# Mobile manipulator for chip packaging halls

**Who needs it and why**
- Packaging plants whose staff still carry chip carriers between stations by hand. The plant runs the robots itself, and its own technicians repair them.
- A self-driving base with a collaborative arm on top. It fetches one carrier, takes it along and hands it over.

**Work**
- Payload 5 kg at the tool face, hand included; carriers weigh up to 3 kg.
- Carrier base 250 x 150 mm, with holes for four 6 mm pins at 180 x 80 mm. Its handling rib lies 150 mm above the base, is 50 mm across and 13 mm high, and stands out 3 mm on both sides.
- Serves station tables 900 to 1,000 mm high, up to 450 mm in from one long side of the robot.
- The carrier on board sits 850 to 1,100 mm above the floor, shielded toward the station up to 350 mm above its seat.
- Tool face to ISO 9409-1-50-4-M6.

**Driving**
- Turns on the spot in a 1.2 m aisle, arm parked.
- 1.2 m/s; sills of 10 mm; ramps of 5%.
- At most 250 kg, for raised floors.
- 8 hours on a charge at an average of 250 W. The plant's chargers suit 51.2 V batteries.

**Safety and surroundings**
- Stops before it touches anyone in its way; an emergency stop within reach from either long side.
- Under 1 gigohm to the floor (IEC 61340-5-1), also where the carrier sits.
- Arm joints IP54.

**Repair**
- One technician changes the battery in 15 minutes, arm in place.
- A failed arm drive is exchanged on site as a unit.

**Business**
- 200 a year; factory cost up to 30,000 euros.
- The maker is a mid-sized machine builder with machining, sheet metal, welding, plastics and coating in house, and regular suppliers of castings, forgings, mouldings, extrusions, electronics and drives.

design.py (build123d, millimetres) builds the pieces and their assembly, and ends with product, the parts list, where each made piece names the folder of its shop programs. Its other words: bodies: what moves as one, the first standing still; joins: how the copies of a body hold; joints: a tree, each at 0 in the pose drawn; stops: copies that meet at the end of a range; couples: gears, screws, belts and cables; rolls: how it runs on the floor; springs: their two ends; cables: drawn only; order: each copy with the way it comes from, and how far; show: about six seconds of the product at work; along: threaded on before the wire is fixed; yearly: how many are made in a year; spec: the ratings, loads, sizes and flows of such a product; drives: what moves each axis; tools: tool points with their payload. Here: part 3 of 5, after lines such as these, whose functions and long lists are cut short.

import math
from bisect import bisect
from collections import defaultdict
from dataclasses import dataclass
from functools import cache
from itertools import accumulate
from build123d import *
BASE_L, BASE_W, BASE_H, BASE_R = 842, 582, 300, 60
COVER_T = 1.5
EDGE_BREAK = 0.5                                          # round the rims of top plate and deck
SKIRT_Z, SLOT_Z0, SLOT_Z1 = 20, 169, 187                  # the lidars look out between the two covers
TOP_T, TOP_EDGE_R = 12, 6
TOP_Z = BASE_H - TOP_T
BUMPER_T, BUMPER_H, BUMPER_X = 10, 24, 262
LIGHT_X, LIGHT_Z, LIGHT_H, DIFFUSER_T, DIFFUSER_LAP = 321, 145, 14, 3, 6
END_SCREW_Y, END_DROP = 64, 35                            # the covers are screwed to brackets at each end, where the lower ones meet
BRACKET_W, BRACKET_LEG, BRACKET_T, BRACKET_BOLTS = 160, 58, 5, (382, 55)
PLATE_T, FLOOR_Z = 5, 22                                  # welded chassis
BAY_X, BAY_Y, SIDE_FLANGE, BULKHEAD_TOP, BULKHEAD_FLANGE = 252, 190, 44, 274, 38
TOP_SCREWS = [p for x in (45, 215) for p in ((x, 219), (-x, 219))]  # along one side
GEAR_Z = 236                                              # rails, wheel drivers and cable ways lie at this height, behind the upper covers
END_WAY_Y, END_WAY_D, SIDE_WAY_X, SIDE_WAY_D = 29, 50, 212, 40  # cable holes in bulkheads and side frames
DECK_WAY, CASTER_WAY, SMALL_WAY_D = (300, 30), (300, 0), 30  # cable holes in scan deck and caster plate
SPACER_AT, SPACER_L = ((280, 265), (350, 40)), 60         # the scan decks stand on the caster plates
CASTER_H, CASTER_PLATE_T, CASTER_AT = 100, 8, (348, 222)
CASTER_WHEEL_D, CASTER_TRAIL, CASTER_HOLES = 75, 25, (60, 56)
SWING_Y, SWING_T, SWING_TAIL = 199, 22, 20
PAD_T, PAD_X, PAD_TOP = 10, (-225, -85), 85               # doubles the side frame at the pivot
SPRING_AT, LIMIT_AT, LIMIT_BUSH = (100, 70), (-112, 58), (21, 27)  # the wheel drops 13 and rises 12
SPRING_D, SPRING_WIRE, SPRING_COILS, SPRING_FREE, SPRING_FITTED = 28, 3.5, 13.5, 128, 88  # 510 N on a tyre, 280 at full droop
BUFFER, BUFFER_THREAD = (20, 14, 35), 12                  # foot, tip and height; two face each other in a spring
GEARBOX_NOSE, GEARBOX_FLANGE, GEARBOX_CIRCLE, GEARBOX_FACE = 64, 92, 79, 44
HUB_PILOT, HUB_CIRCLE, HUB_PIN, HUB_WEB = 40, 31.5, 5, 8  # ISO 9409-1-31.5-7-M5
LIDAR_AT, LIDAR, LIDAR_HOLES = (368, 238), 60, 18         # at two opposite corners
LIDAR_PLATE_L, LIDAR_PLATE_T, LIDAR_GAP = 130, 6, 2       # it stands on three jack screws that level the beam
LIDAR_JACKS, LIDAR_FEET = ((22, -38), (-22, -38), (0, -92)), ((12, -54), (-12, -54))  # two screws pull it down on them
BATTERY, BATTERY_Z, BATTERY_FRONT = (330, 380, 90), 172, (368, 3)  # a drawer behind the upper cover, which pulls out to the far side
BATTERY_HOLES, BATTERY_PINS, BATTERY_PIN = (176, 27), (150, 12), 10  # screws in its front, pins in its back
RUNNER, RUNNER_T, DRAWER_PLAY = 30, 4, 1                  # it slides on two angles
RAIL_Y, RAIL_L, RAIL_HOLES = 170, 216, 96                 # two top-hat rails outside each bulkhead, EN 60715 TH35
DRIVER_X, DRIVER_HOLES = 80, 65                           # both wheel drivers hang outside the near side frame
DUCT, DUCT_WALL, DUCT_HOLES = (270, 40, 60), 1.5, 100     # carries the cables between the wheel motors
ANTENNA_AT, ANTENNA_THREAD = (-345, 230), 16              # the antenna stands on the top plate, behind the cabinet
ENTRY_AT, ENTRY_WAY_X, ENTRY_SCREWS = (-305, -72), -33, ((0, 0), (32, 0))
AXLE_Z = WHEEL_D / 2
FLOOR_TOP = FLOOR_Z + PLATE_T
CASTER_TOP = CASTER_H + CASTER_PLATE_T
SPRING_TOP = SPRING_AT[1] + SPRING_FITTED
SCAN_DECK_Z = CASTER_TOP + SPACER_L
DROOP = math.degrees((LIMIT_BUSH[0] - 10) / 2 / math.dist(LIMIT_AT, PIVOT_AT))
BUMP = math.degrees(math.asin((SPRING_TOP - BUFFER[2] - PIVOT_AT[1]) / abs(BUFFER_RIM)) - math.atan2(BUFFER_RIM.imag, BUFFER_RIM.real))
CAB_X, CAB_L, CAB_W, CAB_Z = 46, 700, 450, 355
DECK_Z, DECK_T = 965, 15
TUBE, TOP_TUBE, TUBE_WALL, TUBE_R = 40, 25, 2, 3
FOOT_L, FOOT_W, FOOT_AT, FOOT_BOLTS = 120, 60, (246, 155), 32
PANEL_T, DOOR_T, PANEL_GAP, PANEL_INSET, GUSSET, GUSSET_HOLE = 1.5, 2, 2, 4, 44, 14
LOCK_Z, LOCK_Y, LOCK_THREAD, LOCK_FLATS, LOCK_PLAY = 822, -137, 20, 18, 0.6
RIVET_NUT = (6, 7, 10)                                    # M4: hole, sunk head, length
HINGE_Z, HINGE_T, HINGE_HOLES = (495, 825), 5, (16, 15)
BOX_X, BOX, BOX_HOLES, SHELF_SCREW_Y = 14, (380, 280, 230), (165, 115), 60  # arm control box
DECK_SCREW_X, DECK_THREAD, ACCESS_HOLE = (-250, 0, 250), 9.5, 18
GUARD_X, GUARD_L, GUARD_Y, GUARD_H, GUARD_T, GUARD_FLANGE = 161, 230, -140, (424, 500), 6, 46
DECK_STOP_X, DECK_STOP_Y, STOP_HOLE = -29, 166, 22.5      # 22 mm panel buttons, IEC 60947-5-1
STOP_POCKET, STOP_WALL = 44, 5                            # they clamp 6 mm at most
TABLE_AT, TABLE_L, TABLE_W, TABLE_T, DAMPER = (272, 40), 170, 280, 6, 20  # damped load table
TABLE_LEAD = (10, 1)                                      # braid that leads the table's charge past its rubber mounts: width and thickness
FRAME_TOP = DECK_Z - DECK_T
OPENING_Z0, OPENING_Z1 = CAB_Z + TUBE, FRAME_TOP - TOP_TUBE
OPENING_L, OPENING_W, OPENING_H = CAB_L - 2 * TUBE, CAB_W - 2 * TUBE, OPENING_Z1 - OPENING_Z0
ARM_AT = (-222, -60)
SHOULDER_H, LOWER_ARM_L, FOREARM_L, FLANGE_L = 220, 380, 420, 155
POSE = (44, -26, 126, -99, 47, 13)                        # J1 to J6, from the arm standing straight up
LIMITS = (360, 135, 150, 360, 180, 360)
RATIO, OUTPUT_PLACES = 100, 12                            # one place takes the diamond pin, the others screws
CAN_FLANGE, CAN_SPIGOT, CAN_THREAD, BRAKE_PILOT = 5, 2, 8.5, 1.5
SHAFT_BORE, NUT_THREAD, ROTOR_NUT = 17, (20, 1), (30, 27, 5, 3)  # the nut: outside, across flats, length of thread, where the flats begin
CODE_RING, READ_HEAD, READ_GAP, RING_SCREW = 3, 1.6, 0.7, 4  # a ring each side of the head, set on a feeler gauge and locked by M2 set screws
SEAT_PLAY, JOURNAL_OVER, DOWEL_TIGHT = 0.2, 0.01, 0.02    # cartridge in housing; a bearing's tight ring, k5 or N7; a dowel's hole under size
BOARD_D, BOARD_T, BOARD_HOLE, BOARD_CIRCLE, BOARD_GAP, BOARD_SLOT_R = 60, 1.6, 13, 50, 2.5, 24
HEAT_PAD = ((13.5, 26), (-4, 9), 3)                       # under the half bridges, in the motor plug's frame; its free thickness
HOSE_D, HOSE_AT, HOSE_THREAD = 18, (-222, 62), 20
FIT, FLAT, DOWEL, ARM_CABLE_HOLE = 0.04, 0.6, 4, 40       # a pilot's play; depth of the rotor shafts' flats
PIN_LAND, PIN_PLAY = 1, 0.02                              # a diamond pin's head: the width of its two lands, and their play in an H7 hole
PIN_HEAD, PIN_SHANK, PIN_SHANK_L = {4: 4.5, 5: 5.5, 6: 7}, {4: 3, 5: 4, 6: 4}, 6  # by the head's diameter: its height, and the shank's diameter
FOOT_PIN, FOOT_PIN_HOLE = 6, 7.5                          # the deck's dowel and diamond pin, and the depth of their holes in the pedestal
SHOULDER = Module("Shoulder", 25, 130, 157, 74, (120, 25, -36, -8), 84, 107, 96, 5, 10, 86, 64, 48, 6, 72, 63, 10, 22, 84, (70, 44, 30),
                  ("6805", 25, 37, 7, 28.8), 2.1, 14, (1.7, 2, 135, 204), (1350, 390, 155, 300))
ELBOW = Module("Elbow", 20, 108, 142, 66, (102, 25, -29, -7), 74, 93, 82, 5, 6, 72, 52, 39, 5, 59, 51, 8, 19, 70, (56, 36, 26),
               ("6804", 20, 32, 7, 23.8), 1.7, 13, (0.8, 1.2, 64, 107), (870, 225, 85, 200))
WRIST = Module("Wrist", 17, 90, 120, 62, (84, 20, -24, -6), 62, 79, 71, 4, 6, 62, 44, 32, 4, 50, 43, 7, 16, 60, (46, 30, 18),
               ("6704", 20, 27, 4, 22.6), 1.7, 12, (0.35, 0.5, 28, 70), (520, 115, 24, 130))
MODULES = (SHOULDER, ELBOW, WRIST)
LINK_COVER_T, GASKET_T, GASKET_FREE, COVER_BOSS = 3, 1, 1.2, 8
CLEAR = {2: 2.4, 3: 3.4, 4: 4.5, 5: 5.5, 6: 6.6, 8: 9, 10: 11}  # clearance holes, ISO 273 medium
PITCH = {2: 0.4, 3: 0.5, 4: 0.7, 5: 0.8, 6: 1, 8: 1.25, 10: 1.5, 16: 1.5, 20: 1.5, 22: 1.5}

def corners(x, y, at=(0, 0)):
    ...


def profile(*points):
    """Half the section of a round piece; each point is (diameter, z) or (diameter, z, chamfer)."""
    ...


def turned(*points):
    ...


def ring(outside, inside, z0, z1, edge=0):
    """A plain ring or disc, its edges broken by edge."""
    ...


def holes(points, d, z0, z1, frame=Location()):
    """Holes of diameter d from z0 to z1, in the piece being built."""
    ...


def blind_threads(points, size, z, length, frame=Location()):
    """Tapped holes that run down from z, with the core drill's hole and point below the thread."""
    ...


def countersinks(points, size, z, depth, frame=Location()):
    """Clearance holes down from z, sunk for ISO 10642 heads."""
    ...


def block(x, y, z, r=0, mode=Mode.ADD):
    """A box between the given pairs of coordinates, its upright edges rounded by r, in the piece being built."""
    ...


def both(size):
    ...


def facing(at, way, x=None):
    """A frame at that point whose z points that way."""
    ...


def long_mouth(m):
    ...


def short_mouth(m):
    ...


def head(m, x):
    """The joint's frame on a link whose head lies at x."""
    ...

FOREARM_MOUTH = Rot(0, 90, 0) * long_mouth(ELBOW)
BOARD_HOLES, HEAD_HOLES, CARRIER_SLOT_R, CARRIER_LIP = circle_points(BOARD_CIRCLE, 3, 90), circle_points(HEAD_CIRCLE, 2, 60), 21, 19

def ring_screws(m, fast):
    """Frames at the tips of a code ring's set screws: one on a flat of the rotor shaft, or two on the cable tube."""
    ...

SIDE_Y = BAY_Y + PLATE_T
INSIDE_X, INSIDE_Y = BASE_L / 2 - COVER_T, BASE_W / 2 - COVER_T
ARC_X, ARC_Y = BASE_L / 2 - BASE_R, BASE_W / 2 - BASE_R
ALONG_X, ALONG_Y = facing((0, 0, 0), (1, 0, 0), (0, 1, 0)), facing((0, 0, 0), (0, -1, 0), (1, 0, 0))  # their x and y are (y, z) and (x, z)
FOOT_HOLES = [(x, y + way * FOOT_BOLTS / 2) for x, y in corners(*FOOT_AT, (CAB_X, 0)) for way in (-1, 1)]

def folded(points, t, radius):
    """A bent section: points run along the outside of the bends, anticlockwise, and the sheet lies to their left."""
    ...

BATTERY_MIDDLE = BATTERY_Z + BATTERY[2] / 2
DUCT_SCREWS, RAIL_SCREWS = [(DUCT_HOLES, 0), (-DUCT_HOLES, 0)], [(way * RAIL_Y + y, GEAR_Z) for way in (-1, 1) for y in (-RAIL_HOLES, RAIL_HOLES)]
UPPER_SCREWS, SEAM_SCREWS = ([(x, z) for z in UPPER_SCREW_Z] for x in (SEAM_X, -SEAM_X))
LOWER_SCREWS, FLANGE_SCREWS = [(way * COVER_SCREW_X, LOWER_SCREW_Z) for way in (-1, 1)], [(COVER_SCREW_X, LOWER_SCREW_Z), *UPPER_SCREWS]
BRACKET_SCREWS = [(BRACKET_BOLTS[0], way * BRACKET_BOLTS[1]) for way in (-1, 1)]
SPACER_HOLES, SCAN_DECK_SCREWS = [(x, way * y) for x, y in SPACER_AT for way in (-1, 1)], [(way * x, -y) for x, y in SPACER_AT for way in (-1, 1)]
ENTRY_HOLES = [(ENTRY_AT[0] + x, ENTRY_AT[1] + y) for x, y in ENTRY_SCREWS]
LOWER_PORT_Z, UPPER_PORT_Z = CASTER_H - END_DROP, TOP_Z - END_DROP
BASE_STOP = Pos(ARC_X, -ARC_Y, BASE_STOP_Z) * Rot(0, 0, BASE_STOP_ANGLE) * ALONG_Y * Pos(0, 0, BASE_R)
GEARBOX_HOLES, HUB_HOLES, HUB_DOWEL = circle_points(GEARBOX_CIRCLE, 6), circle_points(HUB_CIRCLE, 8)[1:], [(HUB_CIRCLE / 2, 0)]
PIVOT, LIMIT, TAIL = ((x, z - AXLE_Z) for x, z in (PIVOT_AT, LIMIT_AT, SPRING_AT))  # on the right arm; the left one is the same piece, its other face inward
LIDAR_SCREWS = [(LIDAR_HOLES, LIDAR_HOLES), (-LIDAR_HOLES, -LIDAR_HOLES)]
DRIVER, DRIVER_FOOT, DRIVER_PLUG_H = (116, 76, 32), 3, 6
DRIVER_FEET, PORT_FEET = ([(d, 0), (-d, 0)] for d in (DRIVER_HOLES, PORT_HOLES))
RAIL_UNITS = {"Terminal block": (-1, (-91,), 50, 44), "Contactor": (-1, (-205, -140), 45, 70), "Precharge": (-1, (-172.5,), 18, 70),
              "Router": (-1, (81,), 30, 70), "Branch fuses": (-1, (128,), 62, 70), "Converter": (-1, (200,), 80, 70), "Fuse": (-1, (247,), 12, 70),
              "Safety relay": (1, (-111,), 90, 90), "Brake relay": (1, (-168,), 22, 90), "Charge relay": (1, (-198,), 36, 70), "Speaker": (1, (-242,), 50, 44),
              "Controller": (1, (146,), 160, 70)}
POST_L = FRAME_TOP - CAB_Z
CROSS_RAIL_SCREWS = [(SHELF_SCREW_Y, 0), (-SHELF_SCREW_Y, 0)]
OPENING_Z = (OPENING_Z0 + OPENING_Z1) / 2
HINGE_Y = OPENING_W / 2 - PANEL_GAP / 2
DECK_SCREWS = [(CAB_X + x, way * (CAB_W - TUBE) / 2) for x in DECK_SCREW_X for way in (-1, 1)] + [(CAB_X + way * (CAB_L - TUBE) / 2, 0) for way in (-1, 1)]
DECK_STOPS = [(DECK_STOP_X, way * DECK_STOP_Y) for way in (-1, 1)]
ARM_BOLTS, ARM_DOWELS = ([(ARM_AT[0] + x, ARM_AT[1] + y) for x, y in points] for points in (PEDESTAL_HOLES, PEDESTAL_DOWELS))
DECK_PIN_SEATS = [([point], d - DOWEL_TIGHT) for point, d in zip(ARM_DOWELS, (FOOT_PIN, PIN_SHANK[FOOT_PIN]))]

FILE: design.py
GUARD_SCREWS = [(x, GUARD_FLANGE - 15) for x in (30, GUARD_L / 2, GUARD_L - 30)]
GUARD_BOLTS = [(GUARD_X + x, GUARD_Y + y) for x, y in GUARD_SCREWS]
TABLE_FEET, TABLE_PINS = corners(TABLE_L / 2 - 20, TABLE_W / 2 - 20), corners(TABLE_L / 2 - 45, TABLE_W / 2 - 50)
DAMPER_HOLES = [(TABLE_AT[0] + x, TABLE_AT[1] + y) for x, y in TABLE_FEET]
TABLE_EYE, DECK_EYE = (0, TABLE_W / 2 - 12), (0, TABLE_W / 2 + 16)  # the ends of the table's lead, about the table's middle; the deck is left bare under its eye


def make_deck(routed=True):
    with BuildPart() as deck:
        block((CAB_X - CAB_L / 2, CAB_X + CAB_L / 2), both(CAB_W), (0, DECK_T), TUBE_R)
        if routed:
            chamfer(deck.edges().filter_by(Plane.XY), EDGE_BREAK)
            holes(DECK_STOPS, STOP_POCKET, 0, DECK_T - STOP_WALL)
        for points, d in (([ARM_AT], ARM_CABLE_HOLE), (DECK_STOPS, STOP_HOLE), (ARM_BOLTS, 8), *DECK_PIN_SEATS, ([HOSE_AT], HOSE_THREAD), (GUARD_BOLTS + DAMPER_HOLES, 6),
                          ([(TABLE_AT[0], TABLE_AT[1] + DECK_EYE[1])], 4)):
            holes(points, d, 0, DECK_T)
        blind_threads([(x, -y) for x, y in DECK_SCREWS], 6, 0, DECK_THREAD, Rot(180, 0, 0))
    return deck.part


def make_guard():
    """Its face is y = 0."""
    t = GUARD_T
    with BuildPart() as guard:
        with BuildSketch(Plane.XZ) as face:
            Polygon((0, 3 * t), (GUARD_L, 3 * t), (GUARD_L, GUARD_H[1]), (0, GUARD_H[0]), align=None)
            fillet(face.vertices().sort_by(Axis.Y)[-2:], 5)
        extrude(amount=-t)
        extrude(Plane.YZ * folded([(0, 3 * t), (0, 0), (GUARD_FLANGE, 0)], t, 1.5 * t), amount=GUARD_L, dir=(1, 0, 0))  # its foot
        holes(GUARD_SCREWS, CLEAR[6], 0, t)
    return guard.part


def make_load_table():
    with BuildPart() as table:
        block(both(TABLE_L), both(TABLE_W), (0, TABLE_T), 10)
        countersinks(TABLE_FEET, 6, TABLE_T, TABLE_T)
        holes(TABLE_PINS, 6 - DOWEL_TIGHT, 0, TABLE_T)
        holes([TABLE_EYE], 4, 0, TABLE_T)
    return table.part


def make_table_lead():
    """Drawn in the table's frame. It hangs down outside the edge, with slack for the mounts' play."""
    (wide, t), inner, outer, drop = TABLE_LEAD, TABLE_EYE[1] - 6, DECK_EYE[1] + 6, TABLE_W / 2 + 3
    with BuildPart() as braid:
        with BuildSketch(Plane.YZ) as side:
            Polygon((inner, -t), (drop, -t), (drop, -DAMPER), (outer, -DAMPER), (outer, t - DAMPER), (drop + t, t - DAMPER), (drop + t, 0), (inner, 0), align=None)
            fillet([v for v in side.vertices() if drop - 0.1 < v.X < drop + t + 0.1], 2)
        extrude(amount=wide / 2, both=True)
        holes([TABLE_EYE], CLEAR[4], -t, 0)
        holes([DECK_EYE], CLEAR[4], -DAMPER, t - DAMPER)
    return braid.part


def make_damper():
    return turned((0, -12), (6, -12), (6, 0), (DAMPER, 0), (DAMPER, 2), (DAMPER - 3, DAMPER / 2), (DAMPER, DAMPER - 2), (DAMPER, DAMPER), (6, DAMPER), (6, DAMPER - 8), (0, DAMPER - 8))


# ================================================================== standard parts
def socket(size, top, across):
    with BuildSketch(Plane.XY.offset(top)) as hexagon:
        RegularPolygon(across / 2, 6, major_radius=False)
    extrude(hexagon.sketch, amount=-0.45 * size, mode=Mode.SUBTRACT)


def make_cap_screw(size, length):  # ISO 4762
    head_d, key = {2: (3.8, 1.5), 3: (5.5, 2.5), 4: (7, 3), 5: (8.5, 4), 6: (10, 5), 8: (13, 6), 10: (16, 8)}[size]
    with BuildPart() as screw:
        revolve(profile((0, -length), (size, -length, 0.1 * size), (size, 0), (head_d, 0), (head_d, size, 0.08 * size), (0, size)), Axis.Z)
        socket(size, size, key)
    return screw.part


def make_sunk_screw(size, length):  # ISO 10642
    with BuildPart() as screw:
        revolve(profile((0, -length), (size, -length, 0.1 * size), (size, -0.62 * size), (2.24 * size, 0), (0, 0)), Axis.Z)
        socket(size, 0, {3: 2, 4: 2.5, 5: 3, 6: 4}[size])
    return screw.part


def make_button_screw(size, length):  # ISO 7380
    head_d, high = {4: 7.6, 5: 9.5, 6: 10.5}[size], 0.55 * size
    with BuildPart() as screw:
        revolve(profile((0, -length), (size, -length, 0.1 * size), (size, 0), (head_d, 0), (head_d, 0.15 * high), (0.8 * head_d, 0.6 * high), (0.45 * head_d, high), (0, high)), Axis.Z)
        socket(size, high, {4: 2.5, 5: 3, 6: 4}[size])
    return screw.part


def make_set_screw(size, length):  # ISO 4026
    with BuildPart() as screw:
        revolve(profile((0, -length), (size, -length, 0.12 * size), (size, 0), (0, 0)), Axis.Z)
        socket(size, 0, {2: 0.9, 5: 2.5}[size])
    return screw.part


def make_stop_nut(size):  # M4 ISO 10511, M10 ISO 7040
    across, hexagon, collar, high = {4: (7, 3.2, 6.6, 5), 10: (16, 8.4, 15, 11.4)}[size]
    with BuildPart() as nut:
        with BuildSketch():
            RegularPolygon(across / 2, 6, major_radius=False)
        extrude(amount=hexagon)
        add(turned((0, hexagon), (collar, hexagon), (collar, high, 0.1 * size), (0, high)))
        holes([(0, 0)], size, 0, high)
    return nut.part


def make_rivet_nut():  # drawn without the bulge that setting raises behind the wall
    hole, head, long = RIVET_NUT
    return turned((4, 0), (head, 0), (hole, (hole - head) / 2), (hole, -long), (4, -long))


def make_washer_m8():  # ISO 7089
    return ring(16, 8.4, 0, 1.6)


def make_dowel(d, length):  # ISO 2338
    return ring(d, 0, 0, length, 0.1 * d)


def make_diamond_pin(d):
    """Its shoulder is z = 0, and the blind hole over it keeps it captive. The head is relieved along x, so it clocks a piece that a pilot or a round dowel centres."""
    across, high, shank, lands = d - PIN_PLAY, PIN_HEAD[d], PIN_SHANK[d], corners(PIN_LAND / 2, d / 2)
    with BuildPart() as pin:
        revolve(profile((0, -PIN_SHANK_L), (shank, -PIN_SHANK_L, 0.1 * d), (shank, 0), (across, 0), (across, high, 0.15 * d), (0, high)), Axis.Z)
        with BuildSketch():
            Circle(d)
            Polygon((0.4 * d, 0), *lands[:2], (-0.4 * d, 0), *lands[2:], align=None, mode=Mode.SUBTRACT)
        extrude(amount=high, mode=Mode.SUBTRACT)
    return pin.part


# ================================================================== where each copy goes, and in what order
WHITE, GREY, LIGHT_GREY, BLACK = "#ececee paint", "#8c8d90 paint", "#b4b6b2 paint", "#141414 plastic"
STEEL, SHEET, ALUMINIUM, CASTING = "mild steel S235", "steel DC01", "aluminium 6061-T6", "aluminium A356"
pieces, places, bodies = {}, defaultdict(list), defaultdict(list, frame=[])
order, joins, joints, stops, couples, drives, springs, wheels = [], [], [], [], [], [], [], []
HERE, FLIP, HALF_TURNS = Location(), Rot(180, 0, 0), (Rot(0, 0, 0), Rot(0, 0, 180))


def made(name, material, finish, threads=()):
    pieces[name] = {"folder": name.lower().replace(" ", "_"), "material": material, "finish": finish} | ({"threads": list(threads)} if threads else {})


def bought(name, what, finish, material, grams, threads=(), **more):
    pieces[name] = {"bought": what, "finish": finish, "material": material, "grams": round(grams, 1), **more} | ({"threads": list(threads)} if threads else {})


def thread(points, size, z0, z1, male=False, frame=HERE, pitch=None):
    return [{"male": male, "d": size, "pitch": pitch or PITCH[size], "from": at(frame, x, y, z0), "to": at(frame, x, y, z1)} for x, y in points]


def at(frame, x=0, y=0, z=0):
    return [round(v, 4) for v in (frame * Pos(x, y, z)).position]


def toward(frame, x=0, y=0, z=1):
    return [round(v, 6) for v in ((frame * Pos(x, y, z)).position - frame.position).normalized()]


def put(piece, place, body="frame"):
    places[piece].append(place)
    bodies[body].append(copy := f"{piece}-{len(places[piece])}")
    return copy


def fit(copies, frame, travel, way=(0, 0, 1)):
    """The step that brings these copies in from that way of the frame."""
    return {"put": [copies] if isinstance(copies, str) else copies, "from": toward(frame, *way), "travel": travel}


def built_aside(name, steps, frame, travel, way=(0, 0, 1)):
    return [{"group": name, "steps": steps}, fit("@" + name, frame, travel, way)]


def screw(kind, size, length, frame, points=((0, 0),), z=0, body="frame", travel=None):
    """The step that drives screws down the frame's z, their heads bearing at z."""
    name = f"{kind} screw M{size}x{length}"
    pieces[name] = {"bought": f"{dict(Cap='ISO4762', Sunk='ISO10642', Button='ISO7380', Set='ISO4026')[kind]} M{size}x{length}"}
    return fit([put(name, frame * Pos(x, y, z), body) for x, y in points], frame, travel or length + 10)


def screw_up(kind, size, length, frame, points, z=0, body="frame", travel=None):
    return screw(kind, size, length, frame * FLIP, [(x, -y) for x, y in points], -z, body, travel)


def from_aside(step, point, centre):
    """The same step for a screw that is first brought in level, toward the centre."""
    x, y = point[0] - centre[0], point[1] - centre[1]
    aside = Vector(x, y) if centre is ARM_AT else Vector(0, y) if y else Vector(x, 0)
    return {"put": step["put"], "path": [list(Vector(step["from"]) * step["travel"]), list(aside.normalized() * 120)]}


def dowels(d, length, frame, points, z, host, body="frame"):
    pieces[name := f"Dowel {d}x{length}"] = {"bought": f"ISO2338 {d}x{length}"}
    copies = [put(name, frame * Pos(x, y, z), body) for x, y in points]
    join("press", host, *copies)
    return fit(copies, frame, length + 5)

def diamond_pin(d, frame, host, body="frame"):
    """The step that presses it into the face at that frame, whose x lies on the line to the pilot or round dowel."""
    name = f"Diamond pin {d}"
    bought(name, f"diamond locating pin with shoulder, hardened and ground, head {d} f7 x {PIN_HEAD[d]}, shank {PIN_SHANK[d]} m6 x {PIN_SHANK_L}", "steel", "bearing steel 100Cr6", 0.044 * d * d)
    join("press", host, copy := put(name, frame, body))
    return fit(copy, frame, 15)


def rivet_nuts(frame, points, host):
    bought("Rivet nut", "rivet nut M4, sunk head, for a 2 mm wall", "zinc steel", STEEL, 1.2, thread([(0, 0)], 4, 0, -RIVET_NUT[2]))
    copies = [put("Rivet nut", frame * Pos(x, y, 0)) for x, y in points]
    join("crimp", host, *copies)
    return fit(copies, frame, 15)


def join(how, host, *copies):
    joins.extend([copy, host, how] for copy in copies)


def hinge(name, on, moves, frame, way=(0, 0, 1), **more):
    joints.append({"name": name, "type": "hinge", "on": on, "moves": moves, "at": at(frame), "axis": toward(frame, *way), **more})


# Every screw of the running gear and of the arm is set with thread locker
BEHIND, UNDER = (0, 1, 0), (0, 0, -1)
AHEAD, NEAR = (1, 0, 0), (0, -1, 0)

# ------------------------------------------------------------------ chassis: MIG welded in a jig, then drilled and tapped as one, then coated
for name in ("Floor plate", "Side frame", "Drawer frame", "Battery runner", "Bulkhead", "Caster plate", "Spring bracket", "Pivot pad"):
    made(name, STEEL, "#2b2d30 paint")
floor = put("Floor plate", Pos(0, 0, FLOOR_Z))
side_frames = [put(name, turn) for name, turn in zip(("Side frame", "Drawer frame"), HALF_TURNS)]
runners = [put("Battery runner", turn * Pos(BATTERY[0] / 2 + DRAWER_PLAY + RUNNER_T, 0, BATTERY_Z - RUNNER_T) * Rot(0, 0, 90)) for turn in HALF_TURNS]
order += [{"put": [floor]}, fit(side_frames, HERE, 30), fit(runners, HERE, 130)]
join("weld", floor, *side_frames)
SIDES = {"right": -1, "left": 1}
for turn, side_frame, way in zip(HALF_TURNS, side_frames, SIDES.values()):
    bracket = put("Spring bracket", Pos(SPRING_AT[0], way * (SWING_Y + SWING_T / 2), SPRING_TOP) * turn * Rot(0, 0, 180))
    pad = put("Pivot pad", Pos(0, way * (BAY_Y - PAD_T / 2) + PAD_T / 2, 0) * ALONG_Y)
    join("weld", side_frame, bracket, pad, *runners)
    join("weld", floor, pad)
    order += [fit(pad, turn, 30, BEHIND), fit(bracket, turn, 60, NEAR)]
for turn in HALF_TURNS:
    bulkhead, plate = put("Bulkhead", turn), put("Caster plate", turn * Pos(0, 0, CASTER_H))
    join("weld", bulkhead, floor, *side_frames, plate)
    order += [fit(bulkhead, turn, 60, AHEAD), fit(plate, turn, 30, AHEAD)]

# ------------------------------------------------------------------ casters and wheel drives
# The casters lead static charge to the floor, from the chassis through the bare threads of their screws (IEC 61340-5-1)
CASTER = "antistatic swivel caster, 75 mm conductive polyurethane wheel, under 1 Mohm from tread to plate, 100 mm high, 150 kg"
bought("Caster top", CASTER, "zinc steel", STEEL, 250)
bought("Caster fork", CASTER, "zinc steel", STEEL, 330)
bought("Caster wheel", CASTER, "#3a3a3a plastic", "PA6", 220)
for k, (x, y) in enumerate(corners(*CASTER_AT), 1):
    frame, fork, wheel = Pos(x, y, 0), f"caster fork {k}", f"caster wheel {k}"
    axle = frame * Pos(-CASTER_TRAIL, 0, CASTER_WHEEL_D / 2) * Rot(-90, 0, 0)
    unit = [put("Caster top", frame), put("Caster fork", frame, fork), put("Caster wheel", axle, wheel)]
    order += [fit(unit, frame, 110, UNDER), screw_up("Cap", 6, 10, frame, corners(CASTER_HOLES[0] / 2, CASTER_HOLES[1] / 2), CASTER_H - 3, travel=110)]
    hinge(f"caster swivel {k}", "frame", fork, frame * Pos(0, 0, CASTER_H - 12))
    hinge(wheel, fork, wheel, axle)
    wheels.append([wheel, unit[2]])

GEARMOTOR = "servo gearmotor 48 V 400 W 3000 rpm with two-channel safe encoder, 24 V 1 N m spring brake and 16:1 planetary gearbox with flange output"
bought("Wheel motor", GEARMOTOR, "#1c1c1c paint", ALUMINIUM, 1800)
bought("Wheel gearbox", GEARMOTOR, "steel", "steel C45", 1250, thread(GEARBOX_HOLES, 5, 0, -8))
bought("Gearbox output", GEARMOTOR, "steel", "steel C45", 350, thread(HUB_HOLES, 5, GEARBOX_FACE, GEARBOX_FACE - 10))
bought("Tyre", "polyurethane tyre band 150 x 40, bore 126, 92 Shore A", "#c8641e plastic", "TPU", 245)
bought("Pivot bush", "flanged sintered bronze bush 25 x 32 x 26", "bronze", "sintered bronze", 68)
bought("Limit bush", "polyurethane bush 21 x 27 x 22, 90 Shore A", "#c8641e plastic", "TPU", 6)
bought("Buffer", "conical rubber buffer 20 x 35 with an M6 hole", "black rubber", "rubber NR", 14, thread([(0, 0)], 6, 0, BUFFER_THREAD))
made("Swing arm", ALUMINIUM, "aluminium")
made("Wheel hub", ALUMINIUM, "aluminium")
made("Pivot sleeve", "steel C45", "blackened steel")
made("Wheel spring", "spring steel", "blackened steel")
pieces |= {"Lock nut M4": {"bought": "ISO10511 M4"}, "Lock nut M10": {"bought": "ISO7040 M10"}, "Washer M8": {"bought": "ISO7089 M8"}}
AXLES = {side: facing((0, way * SWING_Y, AXLE_Z), (0, way, 0), AHEAD) for side, way in SIDES.items()}
MOTORS = {side: axle * turn for (side, axle), turn in zip(AXLES.items(), HALF_TURNS)}  # each with its sockets up
for (side, axle), motor in zip(AXLES.items(), MOTORS.values()):
    swing, wheel, middle = f"{side} swing arm", f"{side} wheel", SIDES[side] * (SWING_Y + SWING_T / 2)
    pivot, limit_seat = (Pos(x, 0, z) * axle for x, z in (PIVOT, LIMIT))
    arm = put("Swing arm", Pos(0, middle + SWING_T / 2, AXLE_Z) * ALONG_Y, swing)
    bush, limit_bush = put("Pivot bush", pivot, swing), put("Limit bush", limit_seat, swing)
    unit = [put("Wheel motor", motor, swing), put("Wheel gearbox", motor, swing), put("Gearbox output", axle, wheel)]
    hub, tyre = put("Wheel hub", axle, wheel), put("Tyre", axle, wheel)
    join("press", arm, bush)
    join("glue", arm, limit_bush)
    join("glue", hub, tyre)
    order += built_aside(f"{side} drive", [
        {"put": [arm]}, fit([bush, limit_bush], axle, 30, UNDER), fit(unit, axle, 50, UNDER), screw("Cap", 5, 30, axle, GEARBOX_HOLES, SWING_T, swing),
        *built_aside(wheel, [{"put": [hub]}, diamond_pin(HUB_PIN, axle * Pos(*HUB_DOWEL[0], GEARBOX_FACE) * FLIP, hub, wheel), fit(tyre, axle, 45)], axle, 30),
        screw("Cap", 5, 16, axle, HUB_HOLES, GEARBOX_FACE + HUB_WEB, wheel, 40)], axle, 270)
    inside = BAY_Y - PAD_T - SWING_Y
    seat = Pos(SPRING_AT[0], middle, SPRING_AT[1])
    sleeve, nut, spring = put("Pivot sleeve", pivot), put("Lock nut M10", pivot * Pos(0, 0, inside) * FLIP), put("Wheel spring", seat)
    buffers = [put("Buffer", seat, swing), put("Buffer", seat * Pos(0, 0, SPRING_FITTED) * FLIP)]
    limit = screw_up("Cap", 10, 35, limit_seat, [(0, 0)], inside)
    order += [fit(sleeve, axle, 40), screw("Cap", 10, 60, pivot, z=SWING_T + 4.1), fit(nut, axle, 25, UNDER), fit([spring, *buffers], HERE, 50, AHEAD),
              screw_up("Cap", 6, 30, seat, [(0, 0)], -SWING_TAIL, swing), screw("Sunk", 6, 20, seat, z=SPRING_FITTED + PAD_T), limit]
    hinge(swing, "frame", swing, Pos(at(pivot)), NEAR, range=[-DROOP, BUMP])
    hinge(wheel, swing, wheel, Pos(at(axle, z=GEARBOX_FACE)), BEHIND)
    stops += [{"joint": swing, "at": -DROOP, "between": [limit_bush, *limit["put"]]}, {"joint": swing, "at": BUMP, "between": buffers}]
    springs.append({"copy": spring, "from": [swing, at(seat)], "to": ["frame", at(seat, z=SPRING_FITTED)]})
    drives.append({"joint": wheel, "by": [unit[0], unit[2]], "rated": 18, "peak": 54, "speed": 917, "brake": True})
    wheels.append([wheel, tyre])

# ------------------------------------------------------------------ the base's electrics
bought("Battery", "LiFePO4 drawer battery 51.2 V 40 Ah with management board that wakes on a charger, fuse, thermistors and keyed plugs", "#23456e paint", SHEET, 21000)
bought("Wheel driver", "servo driver 48 V 15 A, 45 A peak, CANopen, with 24 V logic and brake supplies of their own, brake release input, quick stop input, "
       "encoder repeat output and two-channel safe torque off", "#1c1c1c paint", ALUMINIUM, 400)
bought("Antenna", "Wi-Fi puck antenna 2.4 and 5 GHz, M16 stud, with coaxial lead", BLACK, "ABS", 70, thread([(0, 0)], ANTENNA_THREAD, 0, -TOP_T - 3, True))
bought("Rail", f"top-hat rail EN 60715 TH35-7.5, {RAIL_L} long", "zinc steel", SHEET, 72)
bought("Cable duct", f"slotted wiring duct 40 x 60, {DUCT[0]} long", "#8a8d90 plastic", "PVC", 85)
for name, what, finish, material, grams in (
        ("Fuse", "fuse holder with a 10 A fuse, 125 V DC", "#e8e8e4 plastic", "PA6", 60),
        ("Branch fuses", "blade fuse block 32 V DC, ten ways, with fuses of 1 to 5 A", "#e8e8e4 plastic", "PA6", 140),
        ("Charge relay", "normally open DC relay 60 V 50 A with a 50 A fuse and a signal contact, coil 24 V 2 W", "#55585c plastic", "PA6", 220),
        ("Contactor", "DC contactor 100 A 60 V with mirror contact, coil 24 V 4 W", "#55585c plastic", "PA6", 450),
        ("Precharge", "precharge relay 60 V with a 22 ohm 25 W resistor, coil 24 V 1 W", "#e8e8e4 plastic", "PA6", 110),
        ("Safety relay", "modular safety controller 24 V, PL e, with 16 two-channel inputs, two safe speed inputs, 16 safe outputs, off-delays, contactor monitoring, "
                         "manual and automatic reset", "#e6c200 plastic", "PA6", 600),
        ("Brake relay", "safety relay unit 24 V 6 A, two force-guided relays in series with read-back contacts", "#e6c200 plastic", "PA6", 150),
        ("Converter", "DC-DC converter 48 V to 24 V 360 W", "aluminium", ALUMINIUM, 700),
        ("Terminal block", "fused two-pole distribution block 125 A", "#8a8d90 plastic", "PA6", 180),
        ("Controller", "robot controller 24 V 30 W for base, arm and vision, with CAN, Ethernet and short-proof I/O", "#30343a paint", ALUMINIUM, 1500),
        ("Router", "industrial Wi-Fi router 24 V 6 W with antenna socket", "#30343a paint", ALUMINIUM, 250),
        ("Speaker", "loudspeaker in case 8 ohm 5 W", BLACK, "ABS", 110)):
    bought(name, what + ", clips on a TH35 rail", finish, material, grams)
order += [fit(put("Cable duct", Pos(0, 0, FLOOR_TOP)), HERE, 280), screw("Button", 5, 6, HERE, DUCT_SCREWS, FLOOR_TOP + DUCT_WALL, travel=70)]


def on_bulkhead(end, y):
    return facing((end * (BAY_X + PLATE_T), y, GEAR_Z), (end, 0, 0), (0, 0, 1))


# All switchgear faces outward, and is reached and unclipped with an upper cover off; it goes in after the scan decks
switchgear = []
for end, side in corners(1, 1):
    seat = on_bulkhead(end, side * RAIL_Y)
    order += [fit(rail := put("Rail", seat), seat, 30), screw("Button", 5, 6, seat, [(0, RAIL_HOLES), (0, -RAIL_HOLES)], 1)]
    for name, y in ((name, y) for name, unit in RAIL_UNITS.items() for y in unit[1] if unit[0] == end and side * y > 0):
        join("snap", rail, unit := put(name, on_bulkhead(end, y)))
        switchgear.append(fit(unit, seat, 110))
DRIVER_SEATS = {side: Pos(-way * DRIVER_X, -SIDE_Y, GEAR_Z) * ALONG_Y for side, way in SIDES.items()}
for seat in DRIVER_SEATS.values():
    order += [fit(put("Wheel driver", seat), seat, 110), screw("Cap", 5, 10, seat, DRIVER_FEET, DRIVER_FOOT)]

bought("Bulkhead grommet", "rubber grommet 50 x 5, bore 42", "black rubber", "rubber", 9)
bought("Side grommet", "rubber grommet 40 x 5, bore 32", "black rubber", "rubber", 7)
bought("Caster plate grommet", "rubber grommet 30 x 8, bore 22", "black rubber", "rubber", 6)
bought("Deck grommet", "rubber grommet 30 x 1.5, bore 22", "black rubber", "rubber", 3)
order += [fit(put("Side grommet", facing((end * SIDE_WAY_X, side * SIDE_Y, GEAR_Z), (0, -side, 0))), HERE, 20, (0, side, 0)) for end, side in ((1, -1), (-1, -1), (-1, 1))]
for name, what, finish, material, grams in (("Charge contacts", "charging contact block 60 V 50 A with a pilot contact", "#b87333 plastic", "PA6-GF30", 160),
                                            ("Charge socket", "panel charging socket 60 V 50 A, two keyed touch-proof poles, with a 25 A fuse", BLACK, "PA6-GF30", 120),
                                            ("Service panel", "switch panel 24 V with lit power button, reset button, key for the wheel brakes' release and inlet for an outside 24 V", BLACK, "ABS", 120),
                                            ("Breaker", "panel DC circuit breaker 63 A 80 V, main switch, with sunk rocker that takes a padlock clip", BLACK, "PA6-GF30", 240)):
    bought(name, what, finish, material, grams, thread(PORT_FEET, 4, 0, -10))
made("End bracket", STEEL, "#2b2d30 paint")
PORTS = {name: turn * Pos(INSIDE_X - BRACKET_T, 0, z) * ALONG_X
         for z, names in ((LOWER_PORT_Z, ("Charge contacts", "Charge socket")), (UPPER_PORT_Z, ("Service panel", "Breaker"))) for name, turn in zip(names, HALF_TURNS)}


def end_bracket(name, turn, z):
    """The steps that screw a unit behind its bracket."""
    return [{"put": [put("End bracket", turn * Pos(0, 0, z))]}, fit(put(name, PORTS[name]), PORTS[name], 20, UNDER), screw("Sunk", 4, 12, PORTS[name], PORT_FEET, BRACKET_T)]


for turn, name in zip(HALF_TURNS, ("Charge contacts", "Charge socket")):
    order += [fit([put("Bulkhead grommet", turn * Pos(BAY_X + PLATE_T, way * END_WAY_Y, GEAR_Z) * ALONG_X * FLIP) for way in (-1, 1)], turn, 20, AHEAD),
              *built_aside(name.lower() + " bracket", end_bracket(name, turn, CASTER_H), turn, 80, AHEAD),
              screw("Cap", 5, 14, turn, BRACKET_SCREWS, CASTER_TOP), fit(put("Caster plate grommet", turn * Pos(*CASTER_WAY, CASTER_TOP) * FLIP), HERE, 15)]

# ------------------------------------------------------------------ the base's covers
for name in ("Lower cover", "Upper cover", "Scan deck"):
    made(name, SHEET, WHITE)
made("Top plate", ALUMINIUM, WHITE)
made("Diffuser", "acrylic", "#ffffff plastic")
made("Lidar plate", STEEL, "zinc steel")
bought("Spacer", "hexagon spacer M5 x 60, male and female, 10 across flats", "zinc steel", "free-cutting steel 11SMnPb30", 40,
       thread([(0, 0)], 5, 0, -CASTER_PLATE_T, True) + thread([(0, 0)], 5, SPACER_L, SPACER_L - 10))
bought("Light strip", "flexible LED strip 24 V 1.5 W, self-adhesive", "#fffbe8 plastic", "silicone", 6)
bought("Bumper", "rubber safety edge 24 x 10, self-adhesive, two normally closed contacts", "black rubber", "rubber EPDM", 110)
bought("Lidar", "safety laser scanner 270 degrees, 24 V 4 W, with eight switched field sets, their select inputs, two safe outputs that restart by themselves, and Ethernet", BLACK, "PC", 250, thread(LIDAR_SCREWS, 4, 0, 10))
bought("Stop button", "emergency stop head 22 mm, red mushroom, turn to release", "#b3121a plastic", "PA6", 30, thread([(0, 0)], 22, 0, -26, True))
bought("Stop collar", "emergency stop collar 22 mm, yellow", "#e0c010 plastic", "ABS", 3)
bought("Stop contacts", "contact block for a 22 mm stop head, two normally closed contacts 24 V 3 A, with ring nut", "#3a3a3a plastic", "PA6", 35, thread([(0, 0)], 22, 0, -28))
bought("Cable entry", "split cable entry frame with rubber inserts", BLACK, "PA6-GF30", 60)


def stop_button(frame, wall):
    return [fit(put("Stop collar", frame), frame, 20), fit(put("Stop button", frame), frame, 40), fit(put("Stop contacts", frame * Pos(0, 0, -wall)), frame, 30, UNDER)]


def cover_screws(turn, side_screws, ends):
    """The screws in a cover's side, and those in the given ends, each a turn and its points."""
    return [screw("Button", 5, 8, turn * ALONG_Y, side_screws, BASE_W / 2), *(screw("Button", 5, 8, turn * end * ALONG_X, points, BASE_L / 2) for end, points in ends)]


for k, turn in enumerate(HALF_TURNS, 1):
    grommets = [put("Deck grommet", turn * Pos(way * DECK_WAY[0], -DECK_WAY[1], SCAN_DECK_Z + COVER_T) * FLIP) for way in (-1, 1)]
    order += [fit([put("Spacer", turn * Pos(x, y, CASTER_TOP)) for x, y in SCAN_DECK_SCREWS], HERE, 20),
              *built_aside(f"scan deck {k}", [{"put": [put("Scan deck", turn * Pos(0, 0, SCAN_DECK_Z))]}, fit(grommets, HERE, 20)], turn, 310, NEAR),
              screw("Button", 5, 8, turn, SCAN_DECK_SCREWS, SCAN_DECK_Z + COVER_T)]
order += switchgear
LIDAR_SEATS = [turn * Pos(*LIDAR_AT, CASTER_TOP + LIDAR_GAP) for turn in HALF_TURNS]
for k, seat in enumerate(LIDAR_SEATS, 1):
    steps = [{"put": [put("Lidar plate", seat)]}, screw("Set", 5, 10, seat, LIDAR_JACKS, 10 - LIDAR_GAP), fit(put("Lidar", seat * Pos(0, 0, LIDAR_PLATE_T)), seat, 20),
             screw_up("Sunk", 4, 12, seat, LIDAR_SCREWS)]
    order += [*built_aside(f"lidar {k}", steps, seat, 100), screw("Cap", 5, 14, seat, LIDAR_FEET, LIDAR_PLATE_T, travel=80)]
for k, turn in enumerate(HALF_TURNS, 1):
    cover = put("Lower cover", turn)
    steps = [{"put": [cover]}]
    for way, quarter in ((1, -90), (-1, 180)):
        corner = turn * Pos(way * ARC_X, -ARC_Y, LIGHT_Z) * Rot(0, 0, quarter)
        diffuser, strip = put("Diffuser", corner), put("Light strip", corner)
        bumper = put("Bumper", turn * Pos(0, 0, SKIRT_Z + BUMPER_H / 2) * (FLIP if way > 0 else Rot(0, 0, 180)))
        join("glue", diffuser, cover, strip)
        join("glue", cover, bumper)
        steps += [fit(diffuser, corner, 40, (-1, -1, 0)), fit(strip, corner, 40, (-1, -1, 0)), fit(bumper, corner, 40, (1, 1, 0))]
    order += [*built_aside(f"lower cover {k}", steps, turn, 310, NEAR),
              *cover_screws(turn, LOWER_SCREWS, [(end, [(way * END_SCREW_Y, LOWER_PORT_Z)]) for end, way in zip(HALF_TURNS, (-1, 1))])]
steps = [{"put": [put("Top plate", Pos(0, 0, TOP_Z))]}, fit(put("Antenna", Pos(*ANTENNA_AT, BASE_H)), HERE, 25)]
for turn, name in zip(HALF_TURNS, ("Service panel", "Breaker")):
    steps += [*built_aside(name.lower() + " bracket", end_bracket(name, turn, TOP_Z), turn, 20, UNDER), screw("Sunk", 5, 20, turn, BRACKET_SCREWS, BASE_H)]
order += [*built_aside("top", steps, HERE, 80), *(screw("Sunk", 5, 20, turn, TOP_SCREWS, BASE_H) for turn in HALF_TURNS)]
BATTERY_SEAT = HALF_TURNS[1] * Pos(0, -SIDE_Y, BATTERY_MIDDLE) * ALONG_Y
order += [fit(put("Battery", BATTERY_SEAT), BATTERY_SEAT, 500), screw("Cap", 5, 10, BATTERY_SEAT, corners(*BATTERY_HOLES), BATTERY_FRONT[1])]
for k, turn in enumerate(HALF_TURNS, 1):
    order += [*built_aside(f"upper cover {k}", [{"put": [put("Upper cover", turn)]}, *stop_button(turn * BASE_STOP, BASE_R - math.sqrt((BASE_R - COVER_T) ** 2 - 14 ** 2))], turn, 680, AHEAD),
              *cover_screws(turn, UPPER_SCREWS, [(HERE, [(way * END_SCREW_Y, UPPER_PORT_Z) for way in (-1, 1)])])]
order += [screw("Button", 5, 8, turn * ALONG_Y, SEAM_SCREWS, BASE_W / 2) for turn in HALF_TURNS]
order += [fit(put("Cable entry", Pos(*ENTRY_AT, BASE_H)), HERE, 30), screw("Cap", 5, 20, HERE, ENTRY_HOLES, BASE_H + 10)]

# ------------------------------------------------------------------ cabinet: the frame is MIG welded, then drilled as one, then coated
for name in ("Post", "Hinge post", "Long sill", "Short sill", "Cross rail", "Long top rail", "Short top rail", "Gusset", "Lug", "Strike"):
    made(name, STEEL, LIGHT_GREY)
for name in ("Vent panel", "End panel", "Door", "Shelf"):
    made(name, SHEET, GREY)
made("Foot", ALUMINIUM, "#8e9092 aluminium")
made("Deck", ALUMINIUM, "#c4c5c2 paint")
CABINET, ACROSS = Pos(CAB_X, 0, 0), Rot(0, 0, 90)
POST_X, POST_Y = (CAB_L - TUBE) / 2, (CAB_W - TUBE) / 2
posts = [put(name, CABINET * Pos(x + TUBE / 2, y, CAB_Z + POST_L / 2) * Rot(0, -90, 0)) for name, (x, y) in zip(("Hinge post", "Post", "Post", "Post"), corners(POST_X, POST_Y))]
sides = ((CABINET * Pos(0, POST_Y, 0), "Long", posts[0:2]), (CABINET * Pos(-POST_X, 0, 0) * ACROSS, "Short", posts[1:3]),
         (CABINET * Pos(0, -POST_Y, 0), "Long", posts[2:4]), (CABINET * Pos(POST_X, 0, 0) * ACROSS, "Short", [posts[3], posts[0]]))
sills = [put(f"{kind} sill", side * Pos(0, 0, CAB_Z)) for side, kind, _ in sides]
top_rails = [put(f"{kind} top rail", side * Pos(0, 0, OPENING_Z1)) for side, kind, _ in sides]
cross_rails = [put("Cross rail", CABINET * Pos(way * FOOT_AT[0], 0, CAB_Z) * ACROSS) for way in (-1, 1)]
steps = [{"put": [posts[0]]}]
for k, (_, _, ends) in enumerate(sides):
    steps += [fit(sills[k], HERE, 60, UNDER), fit(top_rails[k], HERE, 60)] + ([fit(ends[1], HERE, 640)] if k < 3 else [])
    for post in ends:
        join("weld", post, sills[k], top_rails[k])
steps.append(fit(cross_rails, HERE, 60, UNDER))
for cross_rail in cross_rails:
    join("weld", cross_rail, sills[0], sills[2])
FACES = [CABINET * Pos(0, 0, OPENING_Z) * Rot(0, 0, angle) * ALONG_Y * Pos(0, 0, out / 2) for angle, out in ((180, CAB_W), (-90, CAB_L), (0, CAB_W), (90, CAB_L))]
for k, width in enumerate((OPENING_L, OPENING_W, OPENING_L)):
    gussets = [put("Gusset", FACES[k] * Pos(x, y, -PANEL_INSET - PANEL_T - PLATE_T) * Rot(0, 0, 180 + 90 * n)) for n, (x, y) in enumerate(corners(width / 2, OPENING_H / 2))]
    lugs = [put("Lug", FACES[k] * turn * Pos(-width / 2, 0, -PANEL_INSET - PANEL_T - PLATE_T)) for turn in HALF_TURNS]
    steps.append(fit(gussets + lugs, FACES[k], 30))
    for lug, post in zip(lugs, sides[k][2]):
        join("weld", post, lug)
    for gusset, post, bar in zip(gussets, (1, 0, 0, 1), (top_rails, top_rails, sills, sills)):
        join("weld", gusset, sides[k][2][post], bar[k])
DOOR_FACE = FACES[3]
strike = put("Strike", DOOR_FACE * Pos(-OPENING_W / 2, LOCK_Z - OPENING_Z, -DOOR_T - PLATE_T))
join("weld", posts[3], strike)
HINGE_SEATS = [DOOR_FACE * Pos(HINGE_Y, z - OPENING_Z, 0) for z in HINGE_Z]
POST_LEAF, DOOR_LEAF = ([(side * HINGE_HOLES[0], way * HINGE_HOLES[1]) for way in (-1, 1)] for side in (1, -1))
steps += [fit(strike, DOOR_FACE, 30), *(rivet_nuts(seat, POST_LEAF, posts[0]) for seat in HINGE_SEATS),
          *(rivet_nuts(CABINET * Pos(way * FOOT_AT[0], 0, OPENING_Z0) * ACROSS, CROSS_RAIL_SCREWS, rail) for way, rail in zip((-1, 1), cross_rails))]
order += [fit([put("Foot", CABINET * Pos(x, y, BASE_H)) for x, y in corners(*FOOT_AT)], HERE, 30), *built_aside("cabinet frame", steps, HERE, 40),
          fit([put("Washer M8", Pos(x, y, CAB_Z + TUBE_WALL)) for x, y in FOOT_HOLES], HERE, 50), screw("Cap", 8, 70, HERE, FOOT_HOLES, CAB_Z + TUBE_WALL + 1.6, travel=120)]

bought("Control box", "arm control box 48 V DC with fused 15 A output, bus master, braking shunt, two-channel inputs for enable and for a protective stop, "
       "two fused 48 V stop lines through force-guided contacts, and fused 24 V outputs with RS485 from its own 24 V inlet", "#1c1c1c paint", SHEET, 12000, thread(corners(*BOX_HOLES), 6, 0, 12))
SHELF = CABINET * Pos(0, 0, OPENING_Z0)
BOX_SEAT = SHELF * Pos(BOX_X, 0, DOOR_T)
order += [*built_aside("shelf", [{"put": [put("Shelf", SHELF)]}, fit(put("Control box", BOX_SEAT), HERE, 20), screw_up("Cap", 6, 12, BOX_SEAT, corners(*BOX_HOLES), -DOOR_T)], HERE, 580),
          screw("Button", 4, 10, SHELF, corners(FOOT_AT[0], SHELF_SCREW_Y), DOOR_T)]

made("Guard", "aluminium 5052-H32", "#3f382e paint")
made("Load table", ALUMINIUM, "aluminium")
bought("Damper", "rubber mount 20 x 20, M6 stud and M6 hole", "black rubber", "rubber NR", 18, thread([(0, 0)], 6, 0, -12, True) + thread([(0, 0)], 6, DAMPER, DAMPER - 8))
bought("Table lead", "braided lead of tinned copper, 10 wide, 5 mm2, with an eye for M4 at each end", "steel", "copper", 4)
bought("Arm grommet", "rubber grommet 40 x 15, bore 30", "black rubber", "rubber", 14)
bought("Hose elbow", "conduit elbow M20 for an 18 mm hose", "#e4e4e2 plastic", "PA6", 22, thread([(0, 0)], HOSE_THREAD, 0, -10, True))
DECK, TABLE = Pos(0, 0, DECK_Z), Pos(*TABLE_AT, DECK_Z + DAMPER)
deck, table = put("Deck", Pos(0, 0, FRAME_TOP)), put("Load table", TABLE)
foot_pins = [dowels(FOOT_PIN, 16, DECK, ARM_DOWELS[:1], PIN_HEAD[FOOT_PIN] - 16, deck), diamond_pin(FOOT_PIN, DECK * Pos(*ARM_DOWELS[1]), deck)]
order += [*built_aside("deck", [{"put": [deck]}, *foot_pins, *(step for x, y in DECK_STOPS for step in stop_button(DECK * Pos(x, y, 0), STOP_WALL))], HERE, 60),
          *(from_aside(screw_up("Cap", 6, 10, HERE, [point], FRAME_TOP - TUBE_WALL, travel=45), point, (CAB_X, 0)) for point in DECK_SCREWS),
          fit(put("Arm grommet", DECK * Pos(*ARM_AT, 0) * FLIP), HERE, 25),
          fit(put("Hose elbow", DECK * Pos(*HOSE_AT, 0) * Rot(0, 0, 180)), HERE, 20),
          fit(put("Guard", DECK * Pos(GUARD_X, GUARD_Y, 0)), HERE, 20), screw("Button", 6, 16, DECK, GUARD_BOLTS, GUARD_T),
          fit([put("Damper", DECK * Pos(x, y, 0)) for x, y in DAMPER_HOLES], HERE, 20),
          *built_aside("load table", [{"put": [table]}, fit(put("Table lead", TABLE), HERE, 20, UNDER), screw_up("Button", 4, 6, TABLE, [TABLE_EYE], -TABLE_LEAD[1])], HERE, 20),
          screw("Sunk", 6, 12, TABLE, TABLE_FEET, TABLE_T), screw("Button", 4, 6, TABLE, [DECK_EYE], TABLE_LEAD[1] - DAMPER), dowels(6, 16, TABLE, TABLE_PINS, 0, table)]

# ------------------------------------------------------------------ arm
F1 = DECK * Pos(*ARM_AT, SHOULDER_H) * Rot(0, 0, POSE[0])
F2 = F1 * Rot(0, POSE[1], 0)
F3 = F2 * Pos(0, 0, LOWER_ARM_L) * Rot(0, POSE[2], 0)
F4 = F3 * Rot(0, 0, POSE[3])
F5 = F4 * Pos(0, 0, FOREARM_L) * Rot(0, POSE[4], 0)
F6 = F5 * Rot(0, 0, POSE[5])
LOWER_ARM, FOREARM, TOOL = F2 * Rot(0, -90, 0), F4 * Rot(0, -90, 0), F6 * Pos(0, 0, FLANGE_L)
MODULE_AT = {SHOULDER: F1 * Rot(0, 180, 0), ELBOW: F3, WRIST: F5}
# Each joint: its module, the frame of its housing's mouth, the body on its output, and that body's frame there.
ARM_JOINTS = {
    "J1": (SHOULDER, MODULE_AT[SHOULDER] * long_mouth(SHOULDER), "frame", DECK * Pos(*ARM_AT, SHOULDER_H) * Rot(0, 180, 0) * long_mouth(SHOULDER)),
    "J2": (SHOULDER, MODULE_AT[SHOULDER] * short_mouth(SHOULDER), "lower arm", LOWER_ARM * head(SHOULDER, 0)),
    "J3": (ELBOW, F3 * short_mouth(ELBOW), "lower arm", LOWER_ARM * head(ELBOW, LOWER_ARM_L)),
    "J4": (ELBOW, F3 * long_mouth(ELBOW), "forearm", FOREARM * FOREARM_MOUTH),
    "J5": (WRIST, F5 * short_mouth(WRIST), "forearm", FOREARM * head(WRIST, FOREARM_L)),
    "J6": (WRIST, F5 * long_mouth(WRIST), "tool", F6 * long_mouth(WRIST)),
}
chain = ("frame", "shoulder", "lower arm", "elbow", "forearm", "wrist", "tool")
# The ranges are those of the bare arm; the controller keeps it clear of cabinet, guard, tool and hose
for k, (name, frame) in enumerate(zip(ARM_JOINTS, (F1, F2, F3, F4, F5, F6))):
    hinge(name, chain[k], chain[k + 1], frame, BEHIND if name in ("J2", "J3", "J5") else (0, 0, 1), range=[-LIMITS[k] - POSE[k], LIMITS[k] - POSE[k]])

for name, material, finish in (("Pedestal", ALUMINIUM, WHITE), ("Lower arm", CASTING, WHITE), ("Forearm", CASTING, WHITE), ("Forearm hub", ALUMINIUM, "aluminium"),
                               ("Tool hub", ALUMINIUM, "aluminium"), ("Tool flange", ALUMINIUM, "#e2e2e4 aluminium"), ("Drive board", "FR4", "green"), ("Tag plate", "aluminium 5052-H32", "#141414 paint")):
    made(name, material, finish)

for m in MODULES:
    n, (gear_g, stator_g, rotor_g, brake_g) = m.size, m.grams
    made(f"{m.name} housing", CASTING, WHITE)
    made(f"{m.name} cap", "acetal (POM)", BLACK)
    made(f"{m.name} link cover", "acetal (POM)", BLACK)
    made(f"Motor can {n}", ALUMINIUM, "aluminium")
    made(f"Bearing plate {n}", ALUMINIUM, "aluminium")
    made(f"Rotor shaft {n}", "steel C45", "steel", thread([(0, 0)], NUT_THREAD[0], m.nose, m.shaft_top - 0.5, True, pitch=NUT_THREAD[1]))
    made(f"Bearing retainer {n}", SHEET, "zinc steel")
    made(f"Cable tube {n}", "stainless steel 304", "steel")
    # A joint is rated by its motor, and within the average torque that the gear's maker allows: 140, 64 and 51 N m
    gear = f"strain wave reducer size {n}, {RATIO}:1, long-cup high-torque series, {m.torque[3]} N m peak, hollow, with crossed roller output bearing and its lip seal"
    bought(f"Output bearing outer {n}", gear, "steel", "bearing steel 100Cr6", 0.29 * gear_g)
    bought(f"Output bearing inner {n}", gear, "steel", "bearing steel 100Cr6", 0.27 * gear_g, thread(m.output_holes, m.output_bolt, m.face, m.cup_top + 0.5))
    bought(f"Lip seal {n}", gear, "black rubber", "rubber NBR", 0.003 * gear_g)
    bought(f"Circular spline {n}", gear, "blackened steel", "ductile iron", 0.32 * gear_g)
    bought(f"Flexspline {n}", gear, "steel", "alloy steel 42CrMo4", 0.037 * gear_g)
    bought(f"Wave generator {n}", gear, "steel", "bearing steel 100Cr6", 0.08 * gear_g)
    motor = f"frameless brushless motor {m.stator[0]} x {m.stator[2]}, 48 V, {m.torque[0]} N m, 3000 rpm"
    bought(f"Stator {n}", motor, "copper", "electrical steel M270-35A", stator_g)
    bought(f"Rotor {n}", motor, "blackened steel", "steel C45", rotor_g)
    brake = f"spring-applied brake {m.torque[1]} N m, 48 V 6 W, hollow, its disc floating on two flats"
    bought(f"Brake {n}", brake, "zinc steel", STEEL, 0.92 * brake_g,
           thread(BOARD_HOLES, 3, m.brake_end, m.brake_end + 8) + thread(HEAD_HOLES, 2, m.brake_end - BRAKE_PILOT, m.brake_end - BRAKE_PILOT + 6))
    bought(f"Brake disc {n}", brake, "blackened steel", STEEL, 0.08 * brake_g)
    encoder = f"dual magnetic ring encoder, 17 bit motor and 19 bit absolute output, 5 V, for a {m.bearing[1]} mm shaft"
    bought(f"Encoder head {n}", encoder, "#1d5c34 plastic", "FR4", 10)
    for name, fast, grams in (("Motor", True, 7), ("Output", False, 7)):
        bought(f"{name} code ring {n}", encoder, "blackened steel", STEEL, grams, [hole for tip in ring_screws(m, fast) for hole in thread([(0, 0)], 2, RING_SCREW + (not fast), 0.6 * fast, frame=tip)])
    bought(f"Wave washer {n}", f"wave spring washer for a {m.bearing[2]} mm bearing seat, free height 2", "blackened steel", "spring steel", 1)
    bought(f"Dust ring {n}", f"rubber face seal with lip, {m.d - 1} across", "black rubber", "rubber NBR", 6)
    bought(f"Cover gasket {n}", f"flat rubber gasket {m.hatch} x {m.cover} x {GASKET_FREE}", "black rubber", "rubber NBR", 3)
    for part in ("inner", "outer"):
        if m is WRIST:
            bought(f"Ball bearing {part} {n}", "thin-section ball bearing 6704-2RS, 20 x 27 x 4", "steel", "bearing steel 100Cr6", 3)
        else:
            pieces[f"Ball bearing {part} {n}"] = {"bought": f"BEARING {m.bearing[0]}"}
    pieces[f"Cap seal {n}"] = {"bought": f"ORING {m.groove:g}x1.5"}
made("Board carrier", ALUMINIUM, "aluminium")
made("Rotor nut", "free-cutting steel 11SMnPb30", "blackened steel", thread([(0, 0)], NUT_THREAD[0], 0, ROTOR_NUT[2], pitch=NUT_THREAD[1]))
bought("Tube seal", "rotary lip seal 16 x 22 x 3", "black rubber", "rubber NBR", 0.8)
bought("Lead grip", "split strain relief grommet for a 13 mm hole, which grips four leads of 2.4 to 3 mm", "black rubber", "rubber EPDM", 0.8)
bought("Lead bush", "split sleeve grommet for a 13 mm hole, bore 10.4", "black rubber", "rubber EPDM", 0.5)
for part in ("inner", "outer"):
    bought(f"Tube bearing {part}", "thin-section ball bearing 6702-ZZ, 15 x 21 x 4", "steel", "bearing steel 100Cr6", 1.7)
bought("Lead sleeve", "silicone sleeve 6 x 12 for the motor's leads", "#c8641e rubber", "silicone", 0.2)
bought("Bus connector", "keyed connector XT30PW with its plug, two poles, 15 A, 30 A peak", "#e0c010 plastic", "PA6", 2.6)
bought("Motor connector", "keyed connector MR30PW with its plug, three poles, 15 A, 30 A peak", "#e0c010 plastic", "PA6", 3.4)
bought("Heat pad", f"self-adhesive thermal gap pad 6 W/mK, {HEAT_PAD[2]} thick", "#7f93a8 rubber", "silicone", 1.5)


def on_board(joint, angle=0, z=BOARD_T):
    """The top of a joint's drive board, turned to one of its connectors."""
    m, frame, _, _ = ARM_JOINTS[joint]
    return frame * Pos(0, 0, m.board) * Rot(0, 180, 0) * Rot(0, 0, angle) * Pos(0, 0, z)
